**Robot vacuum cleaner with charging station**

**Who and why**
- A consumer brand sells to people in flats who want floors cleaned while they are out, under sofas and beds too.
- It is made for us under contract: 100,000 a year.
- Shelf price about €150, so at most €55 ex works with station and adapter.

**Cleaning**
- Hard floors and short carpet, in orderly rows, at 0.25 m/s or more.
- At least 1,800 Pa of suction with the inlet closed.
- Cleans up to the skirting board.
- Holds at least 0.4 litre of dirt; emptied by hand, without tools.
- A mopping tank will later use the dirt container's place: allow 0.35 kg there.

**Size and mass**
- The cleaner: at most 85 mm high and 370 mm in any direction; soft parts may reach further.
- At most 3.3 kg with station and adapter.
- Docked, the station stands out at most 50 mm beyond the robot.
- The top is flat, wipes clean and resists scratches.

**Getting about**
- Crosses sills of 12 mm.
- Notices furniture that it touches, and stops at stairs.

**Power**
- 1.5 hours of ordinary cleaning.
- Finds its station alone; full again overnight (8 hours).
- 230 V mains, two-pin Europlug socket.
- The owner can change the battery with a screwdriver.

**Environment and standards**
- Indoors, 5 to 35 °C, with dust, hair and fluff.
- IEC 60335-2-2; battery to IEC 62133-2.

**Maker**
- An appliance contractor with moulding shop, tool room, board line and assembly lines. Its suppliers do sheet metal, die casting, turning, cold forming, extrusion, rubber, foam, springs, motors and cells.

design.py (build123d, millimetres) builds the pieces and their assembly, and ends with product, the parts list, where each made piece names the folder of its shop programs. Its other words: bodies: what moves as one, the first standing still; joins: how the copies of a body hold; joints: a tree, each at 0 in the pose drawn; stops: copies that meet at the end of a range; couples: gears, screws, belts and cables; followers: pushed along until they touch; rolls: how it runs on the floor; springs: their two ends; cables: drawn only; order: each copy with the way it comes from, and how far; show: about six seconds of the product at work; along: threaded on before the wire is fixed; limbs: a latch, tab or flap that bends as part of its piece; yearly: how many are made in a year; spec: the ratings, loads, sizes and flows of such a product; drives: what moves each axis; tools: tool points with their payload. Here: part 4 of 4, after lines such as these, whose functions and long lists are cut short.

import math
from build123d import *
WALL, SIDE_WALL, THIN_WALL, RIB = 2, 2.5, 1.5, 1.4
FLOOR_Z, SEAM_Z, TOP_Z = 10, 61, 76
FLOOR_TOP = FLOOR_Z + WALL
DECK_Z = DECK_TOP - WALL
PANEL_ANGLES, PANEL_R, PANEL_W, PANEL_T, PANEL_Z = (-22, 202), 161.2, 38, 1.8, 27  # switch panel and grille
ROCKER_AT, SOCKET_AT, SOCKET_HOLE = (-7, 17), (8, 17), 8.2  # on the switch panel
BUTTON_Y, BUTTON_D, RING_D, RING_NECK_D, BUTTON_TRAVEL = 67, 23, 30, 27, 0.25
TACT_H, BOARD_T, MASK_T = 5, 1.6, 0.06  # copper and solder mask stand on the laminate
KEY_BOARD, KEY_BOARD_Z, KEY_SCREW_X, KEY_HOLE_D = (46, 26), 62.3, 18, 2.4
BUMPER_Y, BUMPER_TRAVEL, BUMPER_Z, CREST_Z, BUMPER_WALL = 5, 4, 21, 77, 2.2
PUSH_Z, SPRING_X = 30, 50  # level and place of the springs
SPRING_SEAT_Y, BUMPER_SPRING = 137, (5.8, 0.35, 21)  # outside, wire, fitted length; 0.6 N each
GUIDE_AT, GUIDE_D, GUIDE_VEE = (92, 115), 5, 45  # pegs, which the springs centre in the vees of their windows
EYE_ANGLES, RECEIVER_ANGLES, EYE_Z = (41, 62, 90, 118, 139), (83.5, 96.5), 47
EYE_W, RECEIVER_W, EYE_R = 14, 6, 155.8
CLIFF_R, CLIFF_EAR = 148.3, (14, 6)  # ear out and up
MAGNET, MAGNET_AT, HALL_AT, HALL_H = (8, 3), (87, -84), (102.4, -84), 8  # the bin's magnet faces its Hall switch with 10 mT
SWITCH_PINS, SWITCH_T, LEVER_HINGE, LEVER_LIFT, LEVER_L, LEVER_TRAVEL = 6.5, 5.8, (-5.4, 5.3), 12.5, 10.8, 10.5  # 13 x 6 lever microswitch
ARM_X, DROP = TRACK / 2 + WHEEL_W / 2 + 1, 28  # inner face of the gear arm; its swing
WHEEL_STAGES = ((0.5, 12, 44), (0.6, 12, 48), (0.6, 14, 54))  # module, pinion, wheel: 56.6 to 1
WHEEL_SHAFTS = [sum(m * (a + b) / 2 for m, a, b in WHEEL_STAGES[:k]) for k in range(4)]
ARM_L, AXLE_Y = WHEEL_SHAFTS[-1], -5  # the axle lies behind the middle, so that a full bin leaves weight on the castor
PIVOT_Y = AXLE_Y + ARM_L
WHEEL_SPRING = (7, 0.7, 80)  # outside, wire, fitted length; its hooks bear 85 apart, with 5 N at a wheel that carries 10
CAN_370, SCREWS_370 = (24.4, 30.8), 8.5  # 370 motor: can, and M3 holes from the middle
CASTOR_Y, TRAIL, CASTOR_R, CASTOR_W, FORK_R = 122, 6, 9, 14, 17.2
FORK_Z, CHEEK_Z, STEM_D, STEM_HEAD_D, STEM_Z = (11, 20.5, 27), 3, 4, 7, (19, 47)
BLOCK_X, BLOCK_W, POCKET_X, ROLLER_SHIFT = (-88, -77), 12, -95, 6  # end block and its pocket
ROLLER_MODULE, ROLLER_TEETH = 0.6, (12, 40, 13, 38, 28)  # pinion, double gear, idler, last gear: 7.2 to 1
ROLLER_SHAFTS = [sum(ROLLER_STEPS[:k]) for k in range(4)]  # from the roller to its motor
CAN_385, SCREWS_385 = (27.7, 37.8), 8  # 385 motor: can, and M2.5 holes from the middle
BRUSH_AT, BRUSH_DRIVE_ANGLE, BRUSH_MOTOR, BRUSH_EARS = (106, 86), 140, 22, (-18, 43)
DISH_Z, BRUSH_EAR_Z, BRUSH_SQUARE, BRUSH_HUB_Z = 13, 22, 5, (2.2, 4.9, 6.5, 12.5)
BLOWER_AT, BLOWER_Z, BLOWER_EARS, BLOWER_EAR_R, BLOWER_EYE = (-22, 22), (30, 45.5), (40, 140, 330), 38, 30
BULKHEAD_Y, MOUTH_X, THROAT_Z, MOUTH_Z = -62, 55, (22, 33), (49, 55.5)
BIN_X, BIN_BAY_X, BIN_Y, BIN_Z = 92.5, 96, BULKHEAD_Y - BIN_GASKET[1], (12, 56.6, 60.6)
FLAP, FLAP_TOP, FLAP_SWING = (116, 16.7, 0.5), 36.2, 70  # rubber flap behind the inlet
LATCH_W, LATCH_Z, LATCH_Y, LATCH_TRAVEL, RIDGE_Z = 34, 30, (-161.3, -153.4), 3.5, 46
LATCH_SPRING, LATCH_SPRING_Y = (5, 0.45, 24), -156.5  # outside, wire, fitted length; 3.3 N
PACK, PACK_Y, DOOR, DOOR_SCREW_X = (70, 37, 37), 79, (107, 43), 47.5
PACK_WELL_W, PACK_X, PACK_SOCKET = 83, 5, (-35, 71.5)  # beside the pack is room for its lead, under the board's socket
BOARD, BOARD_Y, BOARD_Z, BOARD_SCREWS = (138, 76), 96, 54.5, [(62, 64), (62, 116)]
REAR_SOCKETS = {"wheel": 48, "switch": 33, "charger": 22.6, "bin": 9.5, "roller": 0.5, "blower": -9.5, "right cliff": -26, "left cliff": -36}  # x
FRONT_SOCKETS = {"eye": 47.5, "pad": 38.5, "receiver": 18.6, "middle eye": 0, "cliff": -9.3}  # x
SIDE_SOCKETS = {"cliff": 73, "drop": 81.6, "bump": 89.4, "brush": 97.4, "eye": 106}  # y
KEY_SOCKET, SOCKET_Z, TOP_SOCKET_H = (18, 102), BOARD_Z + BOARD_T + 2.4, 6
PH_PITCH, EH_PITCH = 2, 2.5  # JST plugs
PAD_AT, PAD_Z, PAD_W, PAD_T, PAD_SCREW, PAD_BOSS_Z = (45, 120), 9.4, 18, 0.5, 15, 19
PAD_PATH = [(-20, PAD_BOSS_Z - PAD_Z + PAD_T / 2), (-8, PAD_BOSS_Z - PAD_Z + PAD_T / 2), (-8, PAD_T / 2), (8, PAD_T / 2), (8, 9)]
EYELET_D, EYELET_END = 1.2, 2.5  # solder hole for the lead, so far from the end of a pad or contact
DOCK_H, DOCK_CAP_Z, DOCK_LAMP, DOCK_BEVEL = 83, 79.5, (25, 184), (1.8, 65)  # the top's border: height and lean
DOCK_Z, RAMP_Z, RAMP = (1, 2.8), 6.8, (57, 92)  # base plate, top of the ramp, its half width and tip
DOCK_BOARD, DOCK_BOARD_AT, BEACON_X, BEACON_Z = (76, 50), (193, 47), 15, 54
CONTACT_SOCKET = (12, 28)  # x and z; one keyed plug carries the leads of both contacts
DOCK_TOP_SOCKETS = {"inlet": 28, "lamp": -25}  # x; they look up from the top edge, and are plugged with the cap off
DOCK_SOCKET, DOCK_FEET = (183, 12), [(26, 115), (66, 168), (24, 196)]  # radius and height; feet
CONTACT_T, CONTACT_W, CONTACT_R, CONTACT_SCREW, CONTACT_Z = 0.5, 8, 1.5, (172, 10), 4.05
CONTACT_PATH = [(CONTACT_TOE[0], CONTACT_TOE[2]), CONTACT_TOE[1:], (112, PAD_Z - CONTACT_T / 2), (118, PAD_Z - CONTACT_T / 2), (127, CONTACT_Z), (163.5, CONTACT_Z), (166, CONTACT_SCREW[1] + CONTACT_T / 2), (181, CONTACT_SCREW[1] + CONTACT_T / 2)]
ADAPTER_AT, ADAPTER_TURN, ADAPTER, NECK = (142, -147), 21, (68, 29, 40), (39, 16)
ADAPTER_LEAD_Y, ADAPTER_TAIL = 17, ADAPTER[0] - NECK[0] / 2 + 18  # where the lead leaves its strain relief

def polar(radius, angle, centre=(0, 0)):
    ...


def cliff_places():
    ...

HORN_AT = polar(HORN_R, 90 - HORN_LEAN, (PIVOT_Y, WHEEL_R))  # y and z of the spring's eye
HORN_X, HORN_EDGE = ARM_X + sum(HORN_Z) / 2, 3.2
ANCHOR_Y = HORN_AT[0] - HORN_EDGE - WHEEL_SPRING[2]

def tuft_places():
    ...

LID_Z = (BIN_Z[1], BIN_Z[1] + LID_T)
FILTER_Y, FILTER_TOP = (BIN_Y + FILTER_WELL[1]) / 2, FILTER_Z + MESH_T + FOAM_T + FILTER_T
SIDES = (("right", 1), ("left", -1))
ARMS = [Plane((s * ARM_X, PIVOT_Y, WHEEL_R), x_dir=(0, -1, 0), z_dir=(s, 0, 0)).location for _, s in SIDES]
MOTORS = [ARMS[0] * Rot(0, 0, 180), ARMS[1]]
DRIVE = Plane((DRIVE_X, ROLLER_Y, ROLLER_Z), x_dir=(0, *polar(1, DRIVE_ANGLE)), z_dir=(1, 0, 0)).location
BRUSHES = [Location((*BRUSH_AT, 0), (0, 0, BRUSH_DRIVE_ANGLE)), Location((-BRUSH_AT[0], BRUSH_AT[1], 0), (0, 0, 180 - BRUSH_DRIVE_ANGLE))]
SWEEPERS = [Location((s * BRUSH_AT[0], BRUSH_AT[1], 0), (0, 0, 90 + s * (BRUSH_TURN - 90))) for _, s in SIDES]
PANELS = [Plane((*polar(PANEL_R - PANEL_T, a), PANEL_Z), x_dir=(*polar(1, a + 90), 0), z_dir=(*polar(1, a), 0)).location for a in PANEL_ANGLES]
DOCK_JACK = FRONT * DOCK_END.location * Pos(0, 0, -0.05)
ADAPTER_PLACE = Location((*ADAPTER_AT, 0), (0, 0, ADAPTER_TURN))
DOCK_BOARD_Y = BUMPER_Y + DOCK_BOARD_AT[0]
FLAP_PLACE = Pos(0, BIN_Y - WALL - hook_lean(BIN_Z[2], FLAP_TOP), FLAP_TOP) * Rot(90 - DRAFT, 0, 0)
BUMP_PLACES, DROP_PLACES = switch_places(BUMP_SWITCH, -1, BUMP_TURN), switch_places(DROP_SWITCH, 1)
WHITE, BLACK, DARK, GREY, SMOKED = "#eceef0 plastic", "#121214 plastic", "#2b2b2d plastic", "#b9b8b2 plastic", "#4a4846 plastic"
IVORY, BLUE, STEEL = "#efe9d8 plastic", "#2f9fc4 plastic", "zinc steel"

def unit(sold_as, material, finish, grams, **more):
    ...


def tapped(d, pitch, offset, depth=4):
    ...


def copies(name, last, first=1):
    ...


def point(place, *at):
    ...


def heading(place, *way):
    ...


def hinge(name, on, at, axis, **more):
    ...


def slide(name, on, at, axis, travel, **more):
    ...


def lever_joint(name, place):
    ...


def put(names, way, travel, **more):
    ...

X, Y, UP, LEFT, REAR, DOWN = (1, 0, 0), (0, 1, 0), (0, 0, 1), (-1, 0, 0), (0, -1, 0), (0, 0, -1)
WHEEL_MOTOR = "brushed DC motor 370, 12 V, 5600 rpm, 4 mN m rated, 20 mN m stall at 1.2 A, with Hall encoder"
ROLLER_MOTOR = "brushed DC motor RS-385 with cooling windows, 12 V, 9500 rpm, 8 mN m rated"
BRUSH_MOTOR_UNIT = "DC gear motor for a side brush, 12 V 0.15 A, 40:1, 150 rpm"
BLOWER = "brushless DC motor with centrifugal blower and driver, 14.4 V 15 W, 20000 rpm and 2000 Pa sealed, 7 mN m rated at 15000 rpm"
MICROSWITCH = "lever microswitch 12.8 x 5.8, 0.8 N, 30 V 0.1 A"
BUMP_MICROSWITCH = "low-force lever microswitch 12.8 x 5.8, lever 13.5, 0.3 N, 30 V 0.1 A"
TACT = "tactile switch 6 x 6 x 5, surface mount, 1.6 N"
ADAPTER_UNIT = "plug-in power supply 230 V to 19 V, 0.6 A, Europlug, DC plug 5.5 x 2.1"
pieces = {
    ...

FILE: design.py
    "Axle bush": unit("sintered bronze bush 5 x 9 x 5", "sintered bronze", "bronze", 1.5),
    "Cover bush": unit("sintered bronze bush 3 x 6 x 3", "sintered bronze", "bronze", 0.42),
    "Roller bush": unit("sintered bronze bush 3 x 6 x 3", "sintered bronze", "bronze", 0.42),
    "Drive bush": unit("sintered bronze bush 10 x 14 x 4", "sintered bronze", "bronze", 2),
    "Gear bush": unit("sintered bronze bush 4 x 7 x 3", "sintered bronze", "bronze", 0.5),
    "Wheel motor": unit(WHEEL_MOTOR, "steel", STEEL, 55, threads=tapped(3, 0.5, SCREWS_370)),
    "Wheel rotor": unit(WHEEL_MOTOR, "steel", "steel", 2.6),
    "Roller motor": unit(ROLLER_MOTOR, "steel", STEEL, 75, threads=tapped(2.5, 0.45, SCREWS_385)),
    "Roller rotor": unit(ROLLER_MOTOR, "steel", "steel", 1.6),
    "Brush gearmotor": unit(BRUSH_MOTOR_UNIT, "steel", "#d9b648 plastic", 60),
    "Brush shaft": unit(BRUSH_MOTOR_UNIT, "pom", IVORY, 1),
    "Blower": unit(BLOWER, "pbt", GREY, 95),
    "Impeller": unit(BLOWER, "pbt", IVORY, 25),
    "Blower mount": unit("rubber grommet 4 x 6 x 9, groove 2", "rubber", "black rubber", 0.25),
    "Mount sleeve": unit("flanged brass sleeve 3.1 x 4 x 5.1, flange 8", "brass", "brass", 0.4),
    "Battery": unit("lithium-ion pack 4 x 18650, 14.4 V 2600 mAh, with protection board and thermistor", "lithium cells in a PVC sleeve", "#1f63c6 plastic", 195),
    "Bump switch": unit(BUMP_MICROSWITCH, "pbt", BLACK, 0.5),
    "Bump lever": unit(BUMP_MICROSWITCH, "stainless steel 301", "stainless steel", 0.1),
    "Drop switch": unit(MICROSWITCH, "pbt", BLACK, 0.5),
    "Drop lever": unit(MICROSWITCH, "stainless steel 301", "stainless steel", 0.1),
    "Tactile switch": unit(TACT, "pa6", BLACK, 0.25),
    "Tactile plunger": unit(TACT, "pom", GREY, 0.03),
    "Power switch": unit("snap-in rocker switch KCD11, on-off, 30 V 6 A", "pa6", BLACK, 2),
    "Obstacle sensor": unit("infrared obstacle sensor 3.3 V, emitter and receiver in a holder", "pc", BLACK, 2),
    "Dock receiver": unit("infrared receiver 38 kHz 3.3 V in a shaded holder", "pc", BLACK, 1),
    "Cliff sensor": unit("infrared cliff sensor 3.3 V with lens", "pc", BLACK, 3),
    "Bin sensor": unit("Hall switch 3.3 V in a case, self-adhesive", "pbt", BLACK, 1),
    "Bristle row": unit("nylon strip brush 148 x 16", "pa6", "#cfd2d4 plastic", 3, flexible=True),
    "Tuft": unit("nylon bristle tuft 70 long", "pa6", "#3a3a3c plastic", 0.3, flexible=True),
    "Filter mesh": unit("nylon filter mesh 116 x 44", "pa6", WHITE, 1),
    "Pleated filter": unit("pleated filter cartridge E11, 124 x 52 x 8", "paper", "#f4f2ea paint", 12),
    "Adapter": unit(ADAPTER_UNIT, "abs", BLACK, 85),
    "Adapter plug": unit("DC barrel plug 5.5 x 2.1, moulded on the adapter's lead", "pvc", BLACK, 4),
}

bodies = {
    "chassis": ["Chassis-1"],
    "bumper": ["Bumper-1", "Bumper window-1", "Bumper strip-1", *copies("Strip screw", 4)],
    "button": ["Button-1", "Tactile plunger-1"],  # the button only rests on the plunger
    "castor": ["Castor fork-1", "Castor stem-1", "Castor pin-1"],
    "castor roller": ["Castor roller-1"],
    # the drive cap's square turns the roller from the gear's socket, with 2 degrees of play, and slides out for cleaning
    "roller": ["Roller core-1", *copies("Roller blade", 2), *copies("Bristle row", 2), "Drive cap-1", "Idle cap-1", "Roller pin-1", "Roller gear-1"],
    "roller idler": ["Roller idler-1"],
    "roller double gear": ["Roller double gear-1"],
    "roller rotor": ["Roller rotor-1", "Roller pinion-1"],
    "impeller": ["Impeller-1"],
    "bin": ["Bin-1", "Bin lid-1", "Lid seal-1", "Cover seal-1", "Inlet flap-1", "Filter seal-1", "Filter mesh-1", "Filter foam-1", "Pleated filter-1", "Filter cover-1", "Bin magnet-1", "Latch spring-1"],
    "latch": ["Latch-1"],
    "adapter": ["Adapter-1"],
    "dock": ["Dock base-1", "Dock body-1", "Dock window-1", "Dock cap-1", "Dock board-1", "Baffle-1", "Dock lamp-1", "Dock socket-1", "Socket nut-2", "Adapter plug-1",
             *copies("Dock screw", 2), *copies("Dock foot", 2 * len(DOCK_FEET)), *copies("Dock contact", 2), *copies("Contact screw", 2)],
}
joints = [
    slide("bumper", "chassis", (0, GUIDE_AT[1], FLOOR_Z), REAR, BUMPER_TRAVEL),  # it also floats 2 to each side and swings by a degree
    slide("button", "chassis", (0, BUTTON_Y, DECK_Z), DOWN, BUTTON_TRAVEL),
    hinge("castor", "chassis", (0, CASTOR_Y, FORK_Z[2]), UP),
    hinge("castor roller", "castor", (0, CASTOR_Y - TRAIL, CASTOR_R), X),
    *[hinge(name, "chassis", point(DRIVE, x, 0, 0), LEFT) for name, x in zip(("roller", "roller idler", "roller double gear", "roller rotor"), ROLLER_SHAFTS)],
    hinge("impeller", "chassis", (*BLOWER_AT, BLOWER_Z[0]), DOWN),
    slide("bin", "chassis", (0, BIN_Y - 40, BIN_Z[0]), REAR, 110, comes_out=True, after={"latch": LATCH_TRAVEL}),
    # dock and adapter stand loose on the floor, and only the lead ties them; the robot drives off the dock
    slide("dock", "chassis", (0, CASTOR_Y, DOCK_Z[1]), Y, 200, loose=True, after={"adapter": 70}),
    slide("adapter", "dock", (*ADAPTER_AT, 0), X, 70, loose=True),
    slide("latch", "bin", (0, LATCH_SPRING_Y, RIDGE_Z), DOWN, LATCH_TRAVEL),
]
couples = [
    {"follows": "roller idler", "drive": "roller", "ratio": -ROLLER_TEETH[4] / ROLLER_TEETH[3], "between": ["Roller idler-1", "Roller gear-1"]},
    {"follows": "roller double gear", "drive": "roller idler", "ratio": -ROLLER_TEETH[3] / ROLLER_TEETH[2], "between": ["Roller double gear-1", "Roller idler-1"]},
    {"follows": "roller rotor", "drive": "roller double gear", "ratio": -ROLLER_TEETH[1] / ROLLER_TEETH[0], "between": ["Roller pinion-1", "Roller double gear-1"]},
]
drives = [
    {"joint": "roller", "by": ["Roller motor-1", "Roller rotor-1"], "rated": 0.048, "peak": 0.13, "speed": 6700},
    {"joint": "impeller", "by": ["Blower-1", "Impeller-1"], "rated": 0.007, "peak": 0.012, "speed": 120000},
]
stops = [
    *[{"joint": "bumper", "at": at, "between": ["Bumper strip-1", "Chassis-1"]} for at in (0, BUMPER_TRAVEL)],
    {"joint": "latch", "at": 0, "between": ["Latch-1", "Bin-1"]},
    {"joint": "latch", "at": LATCH_TRAVEL, "between": ["Latch-1", "Bin-1"]},
]
springs = [{"copy": "Latch spring-1", "from": ["bin", [0, LATCH_SPRING_Y, BIN_Z[0] + WALL]], "to": ["latch", [0, LATCH_SPRING_Y, BIN_Z[0] + WALL + LATCH_SPRING[2]]]}]
followers = []
FLAP_ROOT = THROAT_Z[1] - FLAP_TOP
limbs = [{"name": "flap", "of": "Inlet flap-1", "box": [[-FLAP[0], -FLAP[1] - 1, -1], [FLAP[0], FLAP_ROOT, 1]], "at": point(FLAP_PLACE, 0, FLAP_ROOT, FLAP[2] / 2), "axis": list(LEFT),
          "range": [0, FLAP_SWING]}]
joins = [
    ["Top glass-1", "Top shell-1", "glue"], ["Button ring-1", "Top shell-1", "glue"], ["Tactile switch-1", "Button board-1", "solder"],
    ["Bumper window-1", "Bumper-1", "glue"], ["Bin sensor-1", "Chassis-1", "glue"], ["Power switch-1", "Switch panel-1", "snap"],
    ["Castor stem-1", "Castor fork-1", "press"], ["Castor pin-1", "Castor fork-1", "press"], ["Castor stem-1", "Chassis-1", "snap"],
    *[[pad, "Chassis-1", "glue"] for pad in copies("Battery pad", 2)],
    *[[pin, "Drive case-1", "press"] for pin in copies("Drive pin", 2)],
    ["Drive bush-1", "Drive case-1", "press"], ["Gear bush-1", "Drive cover-1", "press"], ["Roller pinion-1", "Roller rotor-1", "press"],
    *[[row, "Roller core-1", "glue"] for row in copies("Roller blade", 2) + copies("Bristle row", 2)],
    ["Drive cap-1", "Roller core-1", "glue"], ["Idle cap-1", "Roller core-1", "glue"], ["Roller pin-1", "Idle cap-1", "press"], ["Roller bush-1", "End block-1", "press"],
    ["Roller frame-1", "Chassis-1", "snap"], ["Rubber lip-1", "Roller frame-1", "glue"],
    ["Eye gasket-1", "Blower-1", "glue"], ["Bin gasket-1", "Chassis-1", "glue"], ["Inlet hood-1", "Inlet floor-1", "weld"], ["Exhaust lid-1", "Exhaust duct-1", "weld"],
    ["Bin lid-1", "Bin-1", "snap"], ["Filter cover-1", "Bin lid-1", "snap"], ["Bin magnet-1", "Bin-1", "glue"], ["Latch-1", "Bin-1", "snap"],
    ["Lid seal-1", "Bin lid-1", "glue"], ["Cover seal-1", "Filter cover-1", "glue"], ["Inlet flap-1", "Bin-1", "glue"],
    ["Dock window-1", "Dock body-1", "glue"], ["Baffle-1", "Dock board-1", "glue"], ["Dock lamp-1", "Dock cap-1", "glue"],
    ["Adapter plug-1", "Dock socket-1", "press"],  # the socket's contact springs hold it
    *[[foot, "Dock base-1", "glue"] for foot in copies("Dock foot", 2 * len(DOCK_FEET))],
]
arm_steps, brush_steps = [], []

for n, (side, s) in enumerate(SIDES, 1):
    arm, case, housing, out, inward = ARMS[n - 1], f"{side.title()} arm case-1", f"{side.title()} wheel housing-1", (s, 0, 0), (-s, 0, 0)
    pins, arm_screws, motor_screws, tufts = copies("Arm pin", 2 * n, 2 * n - 1), copies("Arm screw", 3 * n, 3 * n - 2), copies("Wheel motor screw", 2 * n, 2 * n - 1), copies("Tuft", 3 * n, 3 * n - 2)
    shafts = [f"{side} {name}" for name in ("rotor", "first gear", "second gear", "wheel")]
    gears = [f"{name}-{n}" for name in ("Wheel pinion", "First gear", "Second gear", "Axle gear")]
    bodies |= {
        f"{side} arm": [case, f"Arm cover-{n}", f"Wheel motor-{n}", f"Axle bush-{n}", f"Cover bush-{n}", *pins, *arm_screws, *motor_screws],
        shafts[0]: [f"Wheel rotor-{n}", gears[0]], shafts[1]: [gears[1]], shafts[2]: [gears[2]],
        shafts[3]: [f"Wheel-{n}", f"Tyre-{n}", f"Axle-{n}", f"Axle clip-{n}", gears[3]],
        f"{side} brush": [f"Brush shaft-{n}", f"Brush hub-{n}", f"Brush screw-{n}", *tufts],
        f"{side} bump lever": [f"Bump lever-{n}"], f"{side} drop lever": [f"Drop lever-{n}"],
    }
    joints += [
        hinge(f"{side} arm", "chassis", point(arm, 0, 0, 0), X, range=[0, DROP], lifted=True),
        *[hinge(name, f"{side} arm", point(arm, x, 0, 0), LEFT) for name, x in zip(shafts, WHEEL_SHAFTS)],
        hinge(f"{side} brush", "chassis", (s * BRUSH_AT[0], BRUSH_AT[1], DISH_Z), (0, 0, s)),
        lever_joint(f"{side} bump lever", BUMP_PLACES[n - 1]), lever_joint(f"{side} drop lever", DROP_PLACES[n - 1]),
    ]
    couples += [{"follows": shafts[k], "drive": shafts[k + 1], "ratio": -WHEEL_STAGES[k][2] / WHEEL_STAGES[k][1], "between": gears[k:k + 2]} for k in (2, 1, 0)]
    drives += [
        {"joint": shafts[3], "by": [f"Wheel motor-{n}", f"Wheel rotor-{n}"], "rated": 0.165, "peak": 0.8, "speed": 492},
        {"joint": f"{side} brush", "by": [f"Brush gearmotor-{n}", f"Brush shaft-{n}"], "rated": 0.03, "peak": 0.12, "speed": 900},
    ]
    stops += [{"joint": f"{side} arm", "at": at, "between": [case, housing]} for at in (0, DROP)]
    springs += [
        {"copy": f"Wheel spring-{n}", "from": ["chassis", [s * HORN_X, ANCHOR_Y, HORN_AT[1]]], "to": [f"{side} arm", [s * HORN_X, ANCHOR_Y + WHEEL_SPRING[2], HORN_AT[1]]]},
        {"copy": f"Bumper spring-{n}", "from": ["chassis", [s * SPRING_X, SPRING_SEAT_Y, PUSH_Z]], "to": ["bumper", [s * SPRING_X, SPRING_SEAT_Y + BUMPER_SPRING[2], PUSH_Z]]},
    ]
    followers += [
        {"joint": f"{side} bump lever", "between": [f"Bump lever-{n}", "Bumper-1"], "toward": -1},
        {"joint": f"{side} drop lever", "between": [f"Drop lever-{n}", case], "toward": -1},
    ]
    joins += [
        [f"Axle bush-{n}", case, "press"], [f"Cover bush-{n}", f"Arm cover-{n}", "press"], *[[pin, case, "press"] for pin in pins],
        [gears[0], f"Wheel rotor-{n}", "press"], [gears[3], f"Axle-{n}", "press"], [f"Wheel-{n}", f"Axle-{n}", "press"], [f"Tyre-{n}", f"Wheel-{n}", "glue"],
        *[[tuft, f"Brush hub-{n}", "glue"] for tuft in tufts],
    ]
    arm_steps += [
        {"group": f"{side} tyred wheel", "steps": [{"put": [f"Wheel-{n}"]}, put(f"Tyre-{n}", out, 25), put(f"Axle-{n}", inward, 35)]},
        {"group": f"{side} cover", "steps": [{"put": [f"Arm cover-{n}"]}, put(f"Cover bush-{n}", inward, 10)]},
        {"group": f"{side} gear arm", "steps": [
            {"put": [case]}, put([f"Axle bush-{n}", *pins], out, 20), put([f"Wheel motor-{n}", f"Wheel rotor-{n}"], inward, 40), put(motor_screws, out, 20), put(gears[0], out, 15),
            put(f"@{side} tyred wheel", inward, 25), put(gears[3], out, 20), put(gears[1], out, 20), put(gears[2], out, 20), put(f"@{side} cover", out, 15), put(arm_screws, out, 20),
            {"put": [f"Axle clip-{n}"], "path": [[0, -7, 0], [10 * s, 0, 0]]}]},
        put(f"@{side} gear arm", UP, 70), put(housing, UP, 45), put(copies("Housing screw", 3 * n, 3 * n - 2), UP, 40),
        put([f"Drop switch-{n}", f"Drop lever-{n}"], UP, 20), put(f"Drop switch screw-{n}", UP, 20), put(f"Wheel spring-{n}", UP, 20),
        put([f"Bump switch-{n}", f"Bump lever-{n}"], UP, 50), put(f"Bump switch screw-{n}", UP, 50), put([f"Brush gearmotor-{n}", f"Brush shaft-{n}"], UP, 70),
    ]
    brush_steps += [
        {"group": f"{side} side brush", "steps": [{"put": [f"Brush hub-{n}"]}, *[put(tuft, heading(SWEEPERS[n - 1] * place, 1, 0, 0), 12) for tuft, place in zip(tufts, tuft_places())]]},
        put(f"@{side} side brush", DOWN, 15), put(f"Brush screw-{n}", DOWN, 15),
    ]

PANEL_OUT, PANEL_IN = heading(PANELS[0], 0, 0, 1), heading(PANELS[0], 0, 0, -1)
JACK_OUT, JACK_IN = heading(DOCK_JACK, 0, 0, 1), heading(DOCK_JACK, 0, 0, -1)
order = [
    {"put": ["Chassis-1"]},
    put(copies("Charging pad", 2) + copies("Cliff sensor", 5) + ["Bin sensor-1"], UP, 60), put(copies("Pad screw", 2) + copies("Cliff screw", 5), UP, 60),
    {"group": "castor", "steps": [{"put": ["Castor fork-1"]}, put("Castor stem-1", DOWN, 40), put("Castor roller-1", DOWN, 20), put("Castor pin-1", X, 30)]},
    {"group": "roller cover", "steps": [{"put": ["Drive cover-1"]}, put("Gear bush-1", LEFT, 10)]},
    {"group": "roller drive", "steps": [
        {"put": ["Drive case-1"]}, put(["Drive bush-1", *copies("Drive pin", 2)], X, 20), put(["Roller motor-1", "Roller rotor-1"], LEFT, 20), put(copies("Roller motor screw", 2), X, 20),
        put("Roller pinion-1", X, 15), put("Roller double gear-1", X, 20), put("Roller gear-1", X, 20), put("Roller idler-1", X, 15), put("@roller cover", X, 15), put(copies("Drive cover screw", 3), X, 20)]},
    put("@roller drive", UP, 60), put(copies("Drive screw", 2), UP, 50),
    *arm_steps, put(copies("Gearmotor screw", 4), UP, 50),
    {"group": "panel", "steps": [{"put": ["Switch panel-1"]}, put(["Power switch-1", "Charging socket-1"], PANEL_OUT, 20), put("Socket nut-1", PANEL_IN, 15)]},
    put("@panel", UP, 40), put("Grille-1", UP, 40),
    {"group": "exhaust", "steps": [{"put": ["Exhaust duct-1"]}, put("Exhaust lid-1", UP, 10)]},
    put("@exhaust", UP, 50), put(copies("Exhaust screw", 2), UP, 40),
    {"group": "blower", "steps": [{"put": ["Blower-1", "Impeller-1"]}, put(copies("Blower mount", 3), UP, 20), put(copies("Mount sleeve", 3), UP, 20), put("Eye gasket-1", UP, 10)]},
    {"put": ["@blower"], "path": [[5, 0, 0], [0, 0, 50]]}, put(copies("Blower screw", 3), UP, 40),
    {"group": "hood", "steps": [{"put": ["Inlet floor-1"]}, put("Inlet hood-1", UP, 15)]},
    put("@hood", UP, 30), put(copies("Hood screw", 2), UP, 25), put("Bin gasket-1", REAR, 30),
    put(copies("Obstacle sensor", 5) + copies("Dock receiver", 2), UP, 20),
    put("Main board-1", UP, 20), put(copies("Board screw", 4), UP, 20),
    {"group": "lid", "steps": [{"put": ["Bin lid-1"]}, put("Lid seal-1", DOWN, 25)]},
    {"group": "filter cover", "steps": [{"put": ["Filter cover-1"]}, put("Cover seal-1", DOWN, 15)]},
    {"group": "bin", "steps": [
        {"put": ["Bin-1"]}, {"put": ["Inlet flap-1"], "path": [[0, -5, 0], [0, 0, 45]]}, put(["Bin magnet-1", "Latch spring-1"], UP, 50), put("Latch-1", UP, 45), put("@lid", UP, 30),
        put("Filter seal-1", UP, 25), put("Filter mesh-1", UP, 25), put("Filter foam-1", UP, 25), put("Pleated filter-1", UP, 25),
        put("@filter cover", UP, 20, turn={"at": [0, BIN_Y - 1, LID_Z[1]], "axis": list(LEFT), "angle": 30})]},
    put("@bin", REAR, 110),
    {"group": "key", "steps": [{"put": ["Button board-1"]}, put(["Tactile switch-1", "Tactile plunger-1"], UP, 10)]},
    {"group": "top", "steps": [{"put": ["Top shell-1"]}, put("Top glass-1", UP, 10), put("Button ring-1", UP, 10), put("Button-1", DOWN, 20), put("@key", DOWN, 20), put(copies("Button board screw", 2), DOWN, 15)]},
    put("@top", UP, 30), put(copies("Shell screw", 6), DOWN, 70),
    put(copies("Bumper spring", 2), Y, 30),
    {"group": "bumper", "steps": [{"put": ["Bumper-1"]}, put("Bumper window-1", REAR, 30)]},
    put("@bumper", Y, 170), put("Bumper strip-1", DOWN, 20), put(copies("Strip screw", 4), DOWN, 20),
    put("Battery pad-1", DOWN, 50), {"put": ["Battery pad-2"], "path": [[-3, 0, 0], [0, 0, -45]]}, put("Battery-1", DOWN, 50), put("Battery door-1", DOWN, 15), put(copies("Door screw", 2), DOWN, 20),
    {"group": "block", "steps": [{"put": ["End block-1"]}, put("Roller bush-1", X, 10)]},
    {"group": "roller", "steps": [
        {"put": ["Roller core-1"]}, put(copies("Roller blade", 2) + copies("Bristle row", 2), X, 155), put("Drive cap-1", X, 15), put("Idle cap-1", LEFT, 15), put("Roller pin-1", LEFT, 20), put("@block", LEFT, 12)]},
    {"put": ["@roller"], "path": [[0.2 - ROLLER_SHIFT, 0, 0], [0, 0, -45]]},
    {"group": "frame", "steps": [{"put": ["Roller frame-1"]}, put("Rubber lip-1", DOWN, 12)]},
    put("@frame", DOWN, 20), put("@castor", DOWN, 45), *brush_steps,
    {"group": "beacon", "steps": [{"put": ["Dock board-1"]}, put("Baffle-1", REAR, 10)]},
    {"group": "dock shell", "steps": [{"put": ["Dock body-1"]}, put("Dock socket-1", JACK_OUT, 20), put("Socket nut-2", JACK_IN, 12), put("Dock window-1", UP, 70)]},
    {"group": "dock top", "steps": [{"put": ["Dock cap-1"]}, put("Dock lamp-1", DOWN, 15)]},
    {"group": "dock", "steps": [
        {"put": ["Dock base-1"]}, put(copies("Dock foot", 2 * len(DOCK_FEET)), DOWN, 5), put(copies("Dock contact", 2), UP, 20), put(copies("Contact screw", 2), UP, 20), put("@beacon", UP, 40),
        put("@dock shell", UP, 80), put("@dock top", UP, 25), put(copies("Dock screw", 2), DOWN, 80), put("Adapter plug-1", JACK_OUT, 15)]},
    put("@dock", DOWN, 90), put("Adapter-1", UP, 50),  # the dock is packed apart, and the robot drives onto it
]

# Rails: 19 V 0.6 A from the adapter, through the dock's contacts and the pads or through the side socket, to the charger on the main board (0.5 A, by its shunt);
#   14.4 V 2.1 A from the battery, through a slow 4 A fuse and the main switch, on doubled 3 A contacts; 5 V 60 mA on the dock board;
#   3.3 V 0.5 A from a converter on the main board, fed through diodes by the battery or the 19 V, so that a flat robot wakes on its dock. Asleep, it switches sensors and radio off.
# Wheel motors: 1.2 A peak, one DRV8870 bridge (3.6 A) each; their encoders go to the controller on the same six-way lead.
# Roller motor (0.6 A, stopped at 2 A by its shunt) and side brush motors (0.15 A, stopped at 0.4 A by their shunts): one AO3400A (5.7 A) each, two-way leads.
# Blower: 1.05 A, own driver; four-way lead with supply, speed command and speed signal.
# Cliff, obstacle, dock and bin sensors: 3.3 V, three-way leads. Bump and drop switches: two-way leads to controller inputs.
# Plugs: leads that fit the same socket have the same pin-out (JST EH for pads and dock inlet, PH for motors, sensors and dock contacts, GH for lever switches and dock lamp, ZH for the button, XH for battery and main switch; Molex Micro-Latch for the charger).
# The button pauses all drives, and the main switch cuts them. There are no brakes: the bridges short the wheel motors.


def rounded(corners, radius, share):
    """Points and directions along corners, each rounded as far as its legs allow; the first bend takes at most that share of its leg."""
    legs = [b - a for a, b in zip(corners, corners[1:])]
    through = [(corners[0], legs[0])]
    for k, (corner, before, after) in enumerate(zip(corners[1:], legs, legs[1:])):
        room = min(before.length * (0.5 if k else share), after.length * (0.5 if k < len(legs) - 2 else 0.95))
        back = min(radius * math.tan(math.radians(before.get_angle(after) / 2)), room)
        start = corner - before.normalized() * back
        through += [(start, before)] * ((start - through[-1][0]).length > 0.3) + [(corner + after.normalized() * back, after)]
    return [(at, way.normalized()) for at, way in [*through, (corners[-1], legs[-1])]]


def lead(cores, d, *corners, tabs=(), in_order=False, row=None, body="chassis", first=None, held=1, bend=5):
    """Cores side by side through corners, level at their plug or along the `row` of its ways; each may start on a tab of its own, the nearest one unless the tabs are `in_order`.
    So many points as `held` are fast to the body `first`."""
    middle = rounded([Vector(c) for c in corners], (bend + len(cores)) * d, 0.45 if tabs else 0.95)
    plug = middle[-1][1]
    across = [Vector(row) if row else plug.cross(Vector(UP if abs(plug.Z) < 0.9 else Y)).normalized()]
    for (_, way), (_, before) in zip(middle[::-1], middle[-2::-1]):
        turn = way.get_angle(before)
        across.insert(0, across[0].rotate(Axis((0, 0, 0), way.cross(before)), turn) if turn > 0.01 else across[0])
    tabs, wires = list(map(Vector, tabs)) if in_order else sorted(map(Vector, tabs), key=across[0].dot), []
    for n, finish in enumerate(cores):
        through = [(at + side * (n - (len(cores) - 1) / 2) * (d + 0.05), way) for (at, way), side in zip(middle, across)]
        if tabs:
            through[0] = (tabs[n], (through[1][0] - tabs[n]).normalized())
        wires.append({"d": d, "finish": finish, "through": [[first if first and k < held else body, [round(v, 2) for v in at], [round(v, 3) for v in way]] for k, (at, way) in enumerate(through)]})
    return wires


def loom(cores, d, *corners, tabs=(), moves=None):
    """A lead of the right side and its twin on the left."""
    return [wire for side, s in SIDES for wire in lead(cores, d, *[(s * x, y, z) for x, y, z in corners], tabs=[(s * x, y, z) for x, y, z in tabs], first=moves and f"{side} {moves}")]


def mid(tabs):
    return tuple(sum(v) / len(tabs) for v in zip(*tabs))


def into_rear(name, run=9):
    return (REAR_SOCKETS[name], BOARD_Y - BOARD[1] / 2 - run, SOCKET_Z), (REAR_SOCKETS[name], BOARD_Y - BOARD[1] / 2, SOCKET_Z)


def into_front(name, run=9, pin=0):
    return (FRONT_SOCKETS[name] + pin, BOARD_Y + BOARD[1] / 2 + run, SOCKET_Z), (FRONT_SOCKETS[name] + pin, BOARD_Y + BOARD[1] / 2, SOCKET_Z)


def into_side(name, run=9, pin=0):
    return (BOARD[0] / 2 + run, SIDE_SOCKETS[name] + pin, SOCKET_Z), (BOARD[0] / 2, SIDE_SOCKETS[name] + pin, SOCKET_Z)


def brush_lead(s):
    """Red runs from way 1, the plus, of either socket to the motor's inboard tab, so that the two brushes turn against each other; on the left, black passes over it."""
    wires = []
    for finish, tab, pin in zip(PAIR, BRUSH_TABS, (-s * PH_PITCH / 2, s * PH_PITCH / 2)):
        corners = [tab, (*tab[:2], SOCKET_Z), *into_side("brush", pin=pin)]
        if s < 0 and finish == RETURN:
            corners = [tab, (*tab[:2], CROSSING_Z), (*into_side("brush", 13, pin)[0][:2], CROSSING_Z), *into_side("brush", 5, pin)]
        wires += lead([finish], AWG_26, *[(s * x, y, z) for x, y, z in corners])
    return wires


def into_dock(pin, run=9):
    (x, z), mouth = CONTACT_SOCKET, DOCK_BOARD_Y - BOARD_T - TOP_SOCKET_H
    return (x + pin, mouth - run, z), (x + pin, mouth, z)


def into_dock_top(name):
    x, y, top = DOCK_TOP_SOCKETS[name], DOCK_BOARD_Y - BOARD_T - 2.4, DOCK_BOARD_AT[1] + DOCK_BOARD[1] / 2
    return (x, y - 13, top + 6.5), (x, y, top + 6.5), (x, y, top)


def sensor_back(angle, across=0):
    return *polar(across, angle + 90, polar(EYE_R - 6, angle)), SOCKET_Z


RED, RETURN, SIGNAL, YELLOW, GREEN, NAVY = (f"#{colour} plastic" for colour in ("c0281e", "18181a", "e8e4d8", "e0b820", "2f8a44", "3a62b8"))
PAIR, SENSOR, FOUR = (RED, RETURN), (RED, RETURN, SIGNAL), (RED, RETURN, SIGNAL, YELLOW)
AWG_28, AWG_26, AWG_24 = 0.8, 1, 1.1  # over the insulation
CROSSING_Z = SOCKET_Z + 4  # where one core passes over another
ENCODER_SOCKET = point(MOTORS[0], 0, 14.2, -CAN_370[1] - 6.4)
BRUSH_TABS = [point(BRUSHES[0], BRUSH_MOTOR, y, DISH_Z + WALL + 34) for y in (9, -9)]
ROLLER_TABS = [point(DRIVE, ROLLER_SHAFTS[3] + x, 0, -CAN_385[1] - 5) for x in (9, -9)]
SWITCH_TABS = [point(PANELS[0], ROCKER_AT[0] + x, ROCKER_AT[1] + y, PANEL_T - 15) for y in (3, -3) for x in (-0.7, 0.7)]  # ways 1 and 2, from the fuse, on the upper tab; 3 and 4 on the lower
DROP_TABS, BUMP_TABS = ([point(places[0], x, -5, SWITCH_T / 2) for x in (-5.08, 0)] for places in (DROP_PLACES, BUMP_PLACES))
PAD_EYELET = (PAD_AT[0] + PAD_PATH[-1][0] - PAD_T / 2, PAD_AT[1], PAD_Z + PAD_PATH[-1][1] - EYELET_END)
CLIFF_TOP, KEY_LEAD_Z = FLOOR_TOP + 12, KEY_BOARD_Z + BOARD_T + 1.5
ADAPTER_LEAD = [(226, -97, 17), (262, -74, 6), (250, -28, 3), (200, -37, 8), (160, -78, 22), (121, -114, 39), (105, -142, 38), (122, -170, 13), (146, -187, 3), (190, -195, 2), (250, -184, 2),
                (300, -120, 2), (304, 10, 2), (240, 30, 2), (172, 52, 2), (196, 104, 2), (191, 131, 2), (160, 162, 2)]
cables = [
    *loom((GREEN, NAVY, *FOUR), AWG_26, ENCODER_SOCKET, (74, PIVOT_Y, ENCODER_SOCKET[2]), (72, 29, 52), *into_rear("wheel", 27), moves="arm"),
    *loom(SENSOR, AWG_28, (*polar(CLIFF_R - 2, 6.5), CLIFF_TOP), (145, 17, SOCKET_Z), (140, 60, SOCKET_Z), *into_side("cliff", 57)),
    *loom(SENSOR, AWG_28, sensor_back(EYE_ANGLES[0]), *into_side("eye", 30)),
    *loom((SIGNAL, RETURN), AWG_28, mid(DROP_TABS), (103, AXLE_Y + 24, 67), (86, AXLE_Y + 28, 65), (86, SIDE_SOCKETS["drop"], 62), *into_side("drop", 4), tabs=DROP_TABS),
    *[wire for _, s in SIDES for wire in brush_lead(s)],
    *loom((SIGNAL, RETURN), AWG_28, mid(BUMP_TABS), (121, 80, 44), (117, 84, SOCKET_Z), *into_side("bump", 36), tabs=BUMP_TABS),
    *loom(SENSOR, AWG_28, sensor_back(EYE_ANGLES[1], EYE_W / 2), *into_front("eye", 11)),
    *loom(SENSOR, AWG_28, sensor_back(RECEIVER_ANGLES[0]), *into_front("receiver", 5)),
    *loom([RED], AWG_24, PAD_EYELET, (45, *PAD_EYELET[1:]), (40, 124, 36), (FRONT_SOCKETS["pad"], 144, 40), *into_front("pad", 10, -EH_PITCH / 2)),
    *lead(SENSOR, AWG_28, sensor_back(EYE_ANGLES[2]), into_front("middle eye")[1]),
    *lead(SENSOR, AWG_28, (-7, CLIFF_R - 2, CLIFF_TOP), *into_front("cliff", 10)),
    *lead([RED] * 4, AWG_24, mid(SWITCH_TABS), (108, -50, 52), (72, -30, 63), (REAR_SOCKETS["switch"], 4, 64), *into_rear("switch", 14), tabs=SWITCH_TABS, in_order=True),
    *lead(PAIR[::-1], AWG_24, point(PANELS[0], *SOCKET_AT, PANEL_T - 13), (124, -48, 45), (100, -47, 49), (70, -38, 56), (50, -28, 61), (REAR_SOCKETS["charger"], 4, 63), *into_rear("charger", 14)),
    *lead(SENSOR, AWG_28, (*HALL_AT, FLOOR_TOP + HALL_H), (HALL_AT[0] + 1, -70, 44), (100, -54, 58), (62, -46, 63), (REAR_SOCKETS["bin"] + 4, -2, 62), *into_rear("bin", 16)),
    # the rear cliff sensors' leads pass outside the bin's bay; the right one runs above the bin sensor's
    *lead(SENSOR, AWG_28, point(cliff_places()[3], 0, 0, 12), (104, -98, 50), (103, -72, 62), (100, -56, 64.5), (58, -51, 65), (REAR_SOCKETS["right cliff"], 0, 62), *into_rear("right cliff", 16)),
    *lead(SENSOR, AWG_28, point(cliff_places()[4], 0, 0, 12), (-104, -98, 40), (-104, -72, 52), (-100, -54, 58), (-62, -46, 63), (REAR_SOCKETS["left cliff"], -2, 62), *into_rear("left cliff", 16)),
    *lead(PAIR, AWG_24, mid(ROLLER_TABS), (18, 17, 44), *into_rear("roller", 16), tabs=ROLLER_TABS),
    *lead(FOUR, AWG_26, (*polar(19, 65, BLOWER_AT), 22), (REAR_SOCKETS["blower"], 53, 22), (REAR_SOCKETS["blower"], 55, 45), *into_rear("blower", 10)),
    *lead((RED, RED, SIGNAL, RETURN, RETURN), AWG_24, (PACK_X - PACK[0] / 2, 91, 40), (PACK_SOCKET[0], 91, 40), (PACK_SOCKET[0], 91, 17), (*PACK_SOCKET, 17), (*PACK_SOCKET, BOARD_Z - 7), row=Y),
    *lead((SIGNAL, RETURN, GREEN, YELLOW), AWG_28, (0, BUTTON_Y + KEY_BOARD[1] / 2, KEY_LEAD_Z), (0, 92, 66), (-14, 100, 67), (-6, 116, 68), (KEY_SOCKET[0], 116, 68), (*KEY_SOCKET, 68),
          (*KEY_SOCKET, BOARD_Z + BOARD_T + TOP_SOCKET_H)),
    *lead(PAIR, AWG_24, point(DOCK_JACK, 0, 0, -13), point(DOCK_JACK, 0, 0, -20), (44, 177, 33), (DOCK_TOP_SOCKETS["inlet"] + 8, 180, 60), *into_dock_top("inlet"), body="dock"),

    *[wire for finish, s in zip(PAIR, (1, -1))
      for wire in lead([finish], AWG_24, (s * PAD_AT[0], BUMPER_Y + CONTACT_PATH[-1][0] - EYELET_END, CONTACT_SCREW[1] + CONTACT_T), (s * (PAD_AT[0] - 4), 186, 20), *into_dock(s * PH_PITCH / 2, 11), body="dock")],
    # the lamp's lead hangs in a loop, so that the cap can lie beside the dock while it is plugged
    *lead(PAIR[::-1], AWG_28, (DOCK_LAMP[0], BUMPER_Y + DOCK_LAMP[1], DOCK_H - WALL - 6.5), (DOCK_LAMP[0], 189, 42), (DOCK_LAMP[0] - 2, 179, 42), (DOCK_LAMP[0] - 2, 180, 66),
          (DOCK_TOP_SOCKETS["lamp"], 181, 66), *into_dock_top("lamp"), body="dock"),
    *lead(["black rubber"], 3.4, point(ADAPTER_PLACE, ADAPTER_TAIL, ADAPTER_LEAD_Y, ADAPTER[2] / 2), *ADAPTER_LEAD, point(DOCK_JACK, 0, 0, 50), point(DOCK_JACK, 0, 0, 28),
          body="dock", first="adapter", held=22, bend=24),
]


def cleaning(turns):
    return {"right brush": 360 * turns, "left brush": 360 * turns, "roller": 1080 * turns, "impeller": 3600 * turns, "flap": FLAP_SWING}


show = [
    {"move": {"button": BUTTON_TRAVEL, "adapter": 70}, "seconds": 0.4},
    {"light": True, "seconds": 0.2},
    {"move": {"button": 0, "roll": -200, "dock": 200}, "seconds": 1.2},
    {"move": {"castor": 180, **cleaning(1)}, "seconds": 0.5},
    {"move": {"castor": 360, **cleaning(2)}, "seconds": 0.5},
    {"move": {"roll": -110, "dock": 110, **cleaning(5)}, "seconds": 1.4, "steady": True},
    {"move": {"bumper": BUMPER_TRAVEL}, "seconds": 0.2},
    {"move": {"bumper": 0, "flap": 0, "latch": LATCH_TRAVEL}, "seconds": 0.3},
    {"move": {"bin": 90}, "seconds": 0.7},
    {"move": {"bin": 0}, "seconds": 0.6},
    {"move": {"latch": 0}, "seconds": 0.2},
]

product = {
    "name": "Slim robot vacuum with charging dock",
    "yearly": 100000,
    "pieces": pieces, "bodies": bodies, "joins": joins, "joints": joints, "stops": stops, "couples": couples, "followers": followers, "limbs": limbs, "springs": springs, "drives": drives,
    "cables": cables, "order": order, "show": show,
    "rolls": {"along": list(Y), "wheels": [["right wheel", "Tyre-1"], ["left wheel", "Tyre-2"], ["castor roller", "Castor roller-1"]]},
    "tools": [{"on": "Bin-1", "at": [0, FILTER_Y, BIN_Z[0] + 10], "payload_kg": 0.35}],  # the mass of a full water tank in the bin's place; a bin of dust holds 0.1
    "spec": {
        "grams": 2980,
        "volts": 14.4, "watts": 28, "run_hours": 1.5,  # 28 W at full suction; the hours are at the usual 22 W
        "flows": [{"of": "air", "in": [0, BULKHEAD_Y + 1, sum(THROAT_Z) / 2], "out": [*polar(PANEL_R - 8, PANEL_ANGLES[1]), sum(BLOWER_Z) / 2], "open": {"flap": FLAP_SWING}, "bore": 5}],
    },
}
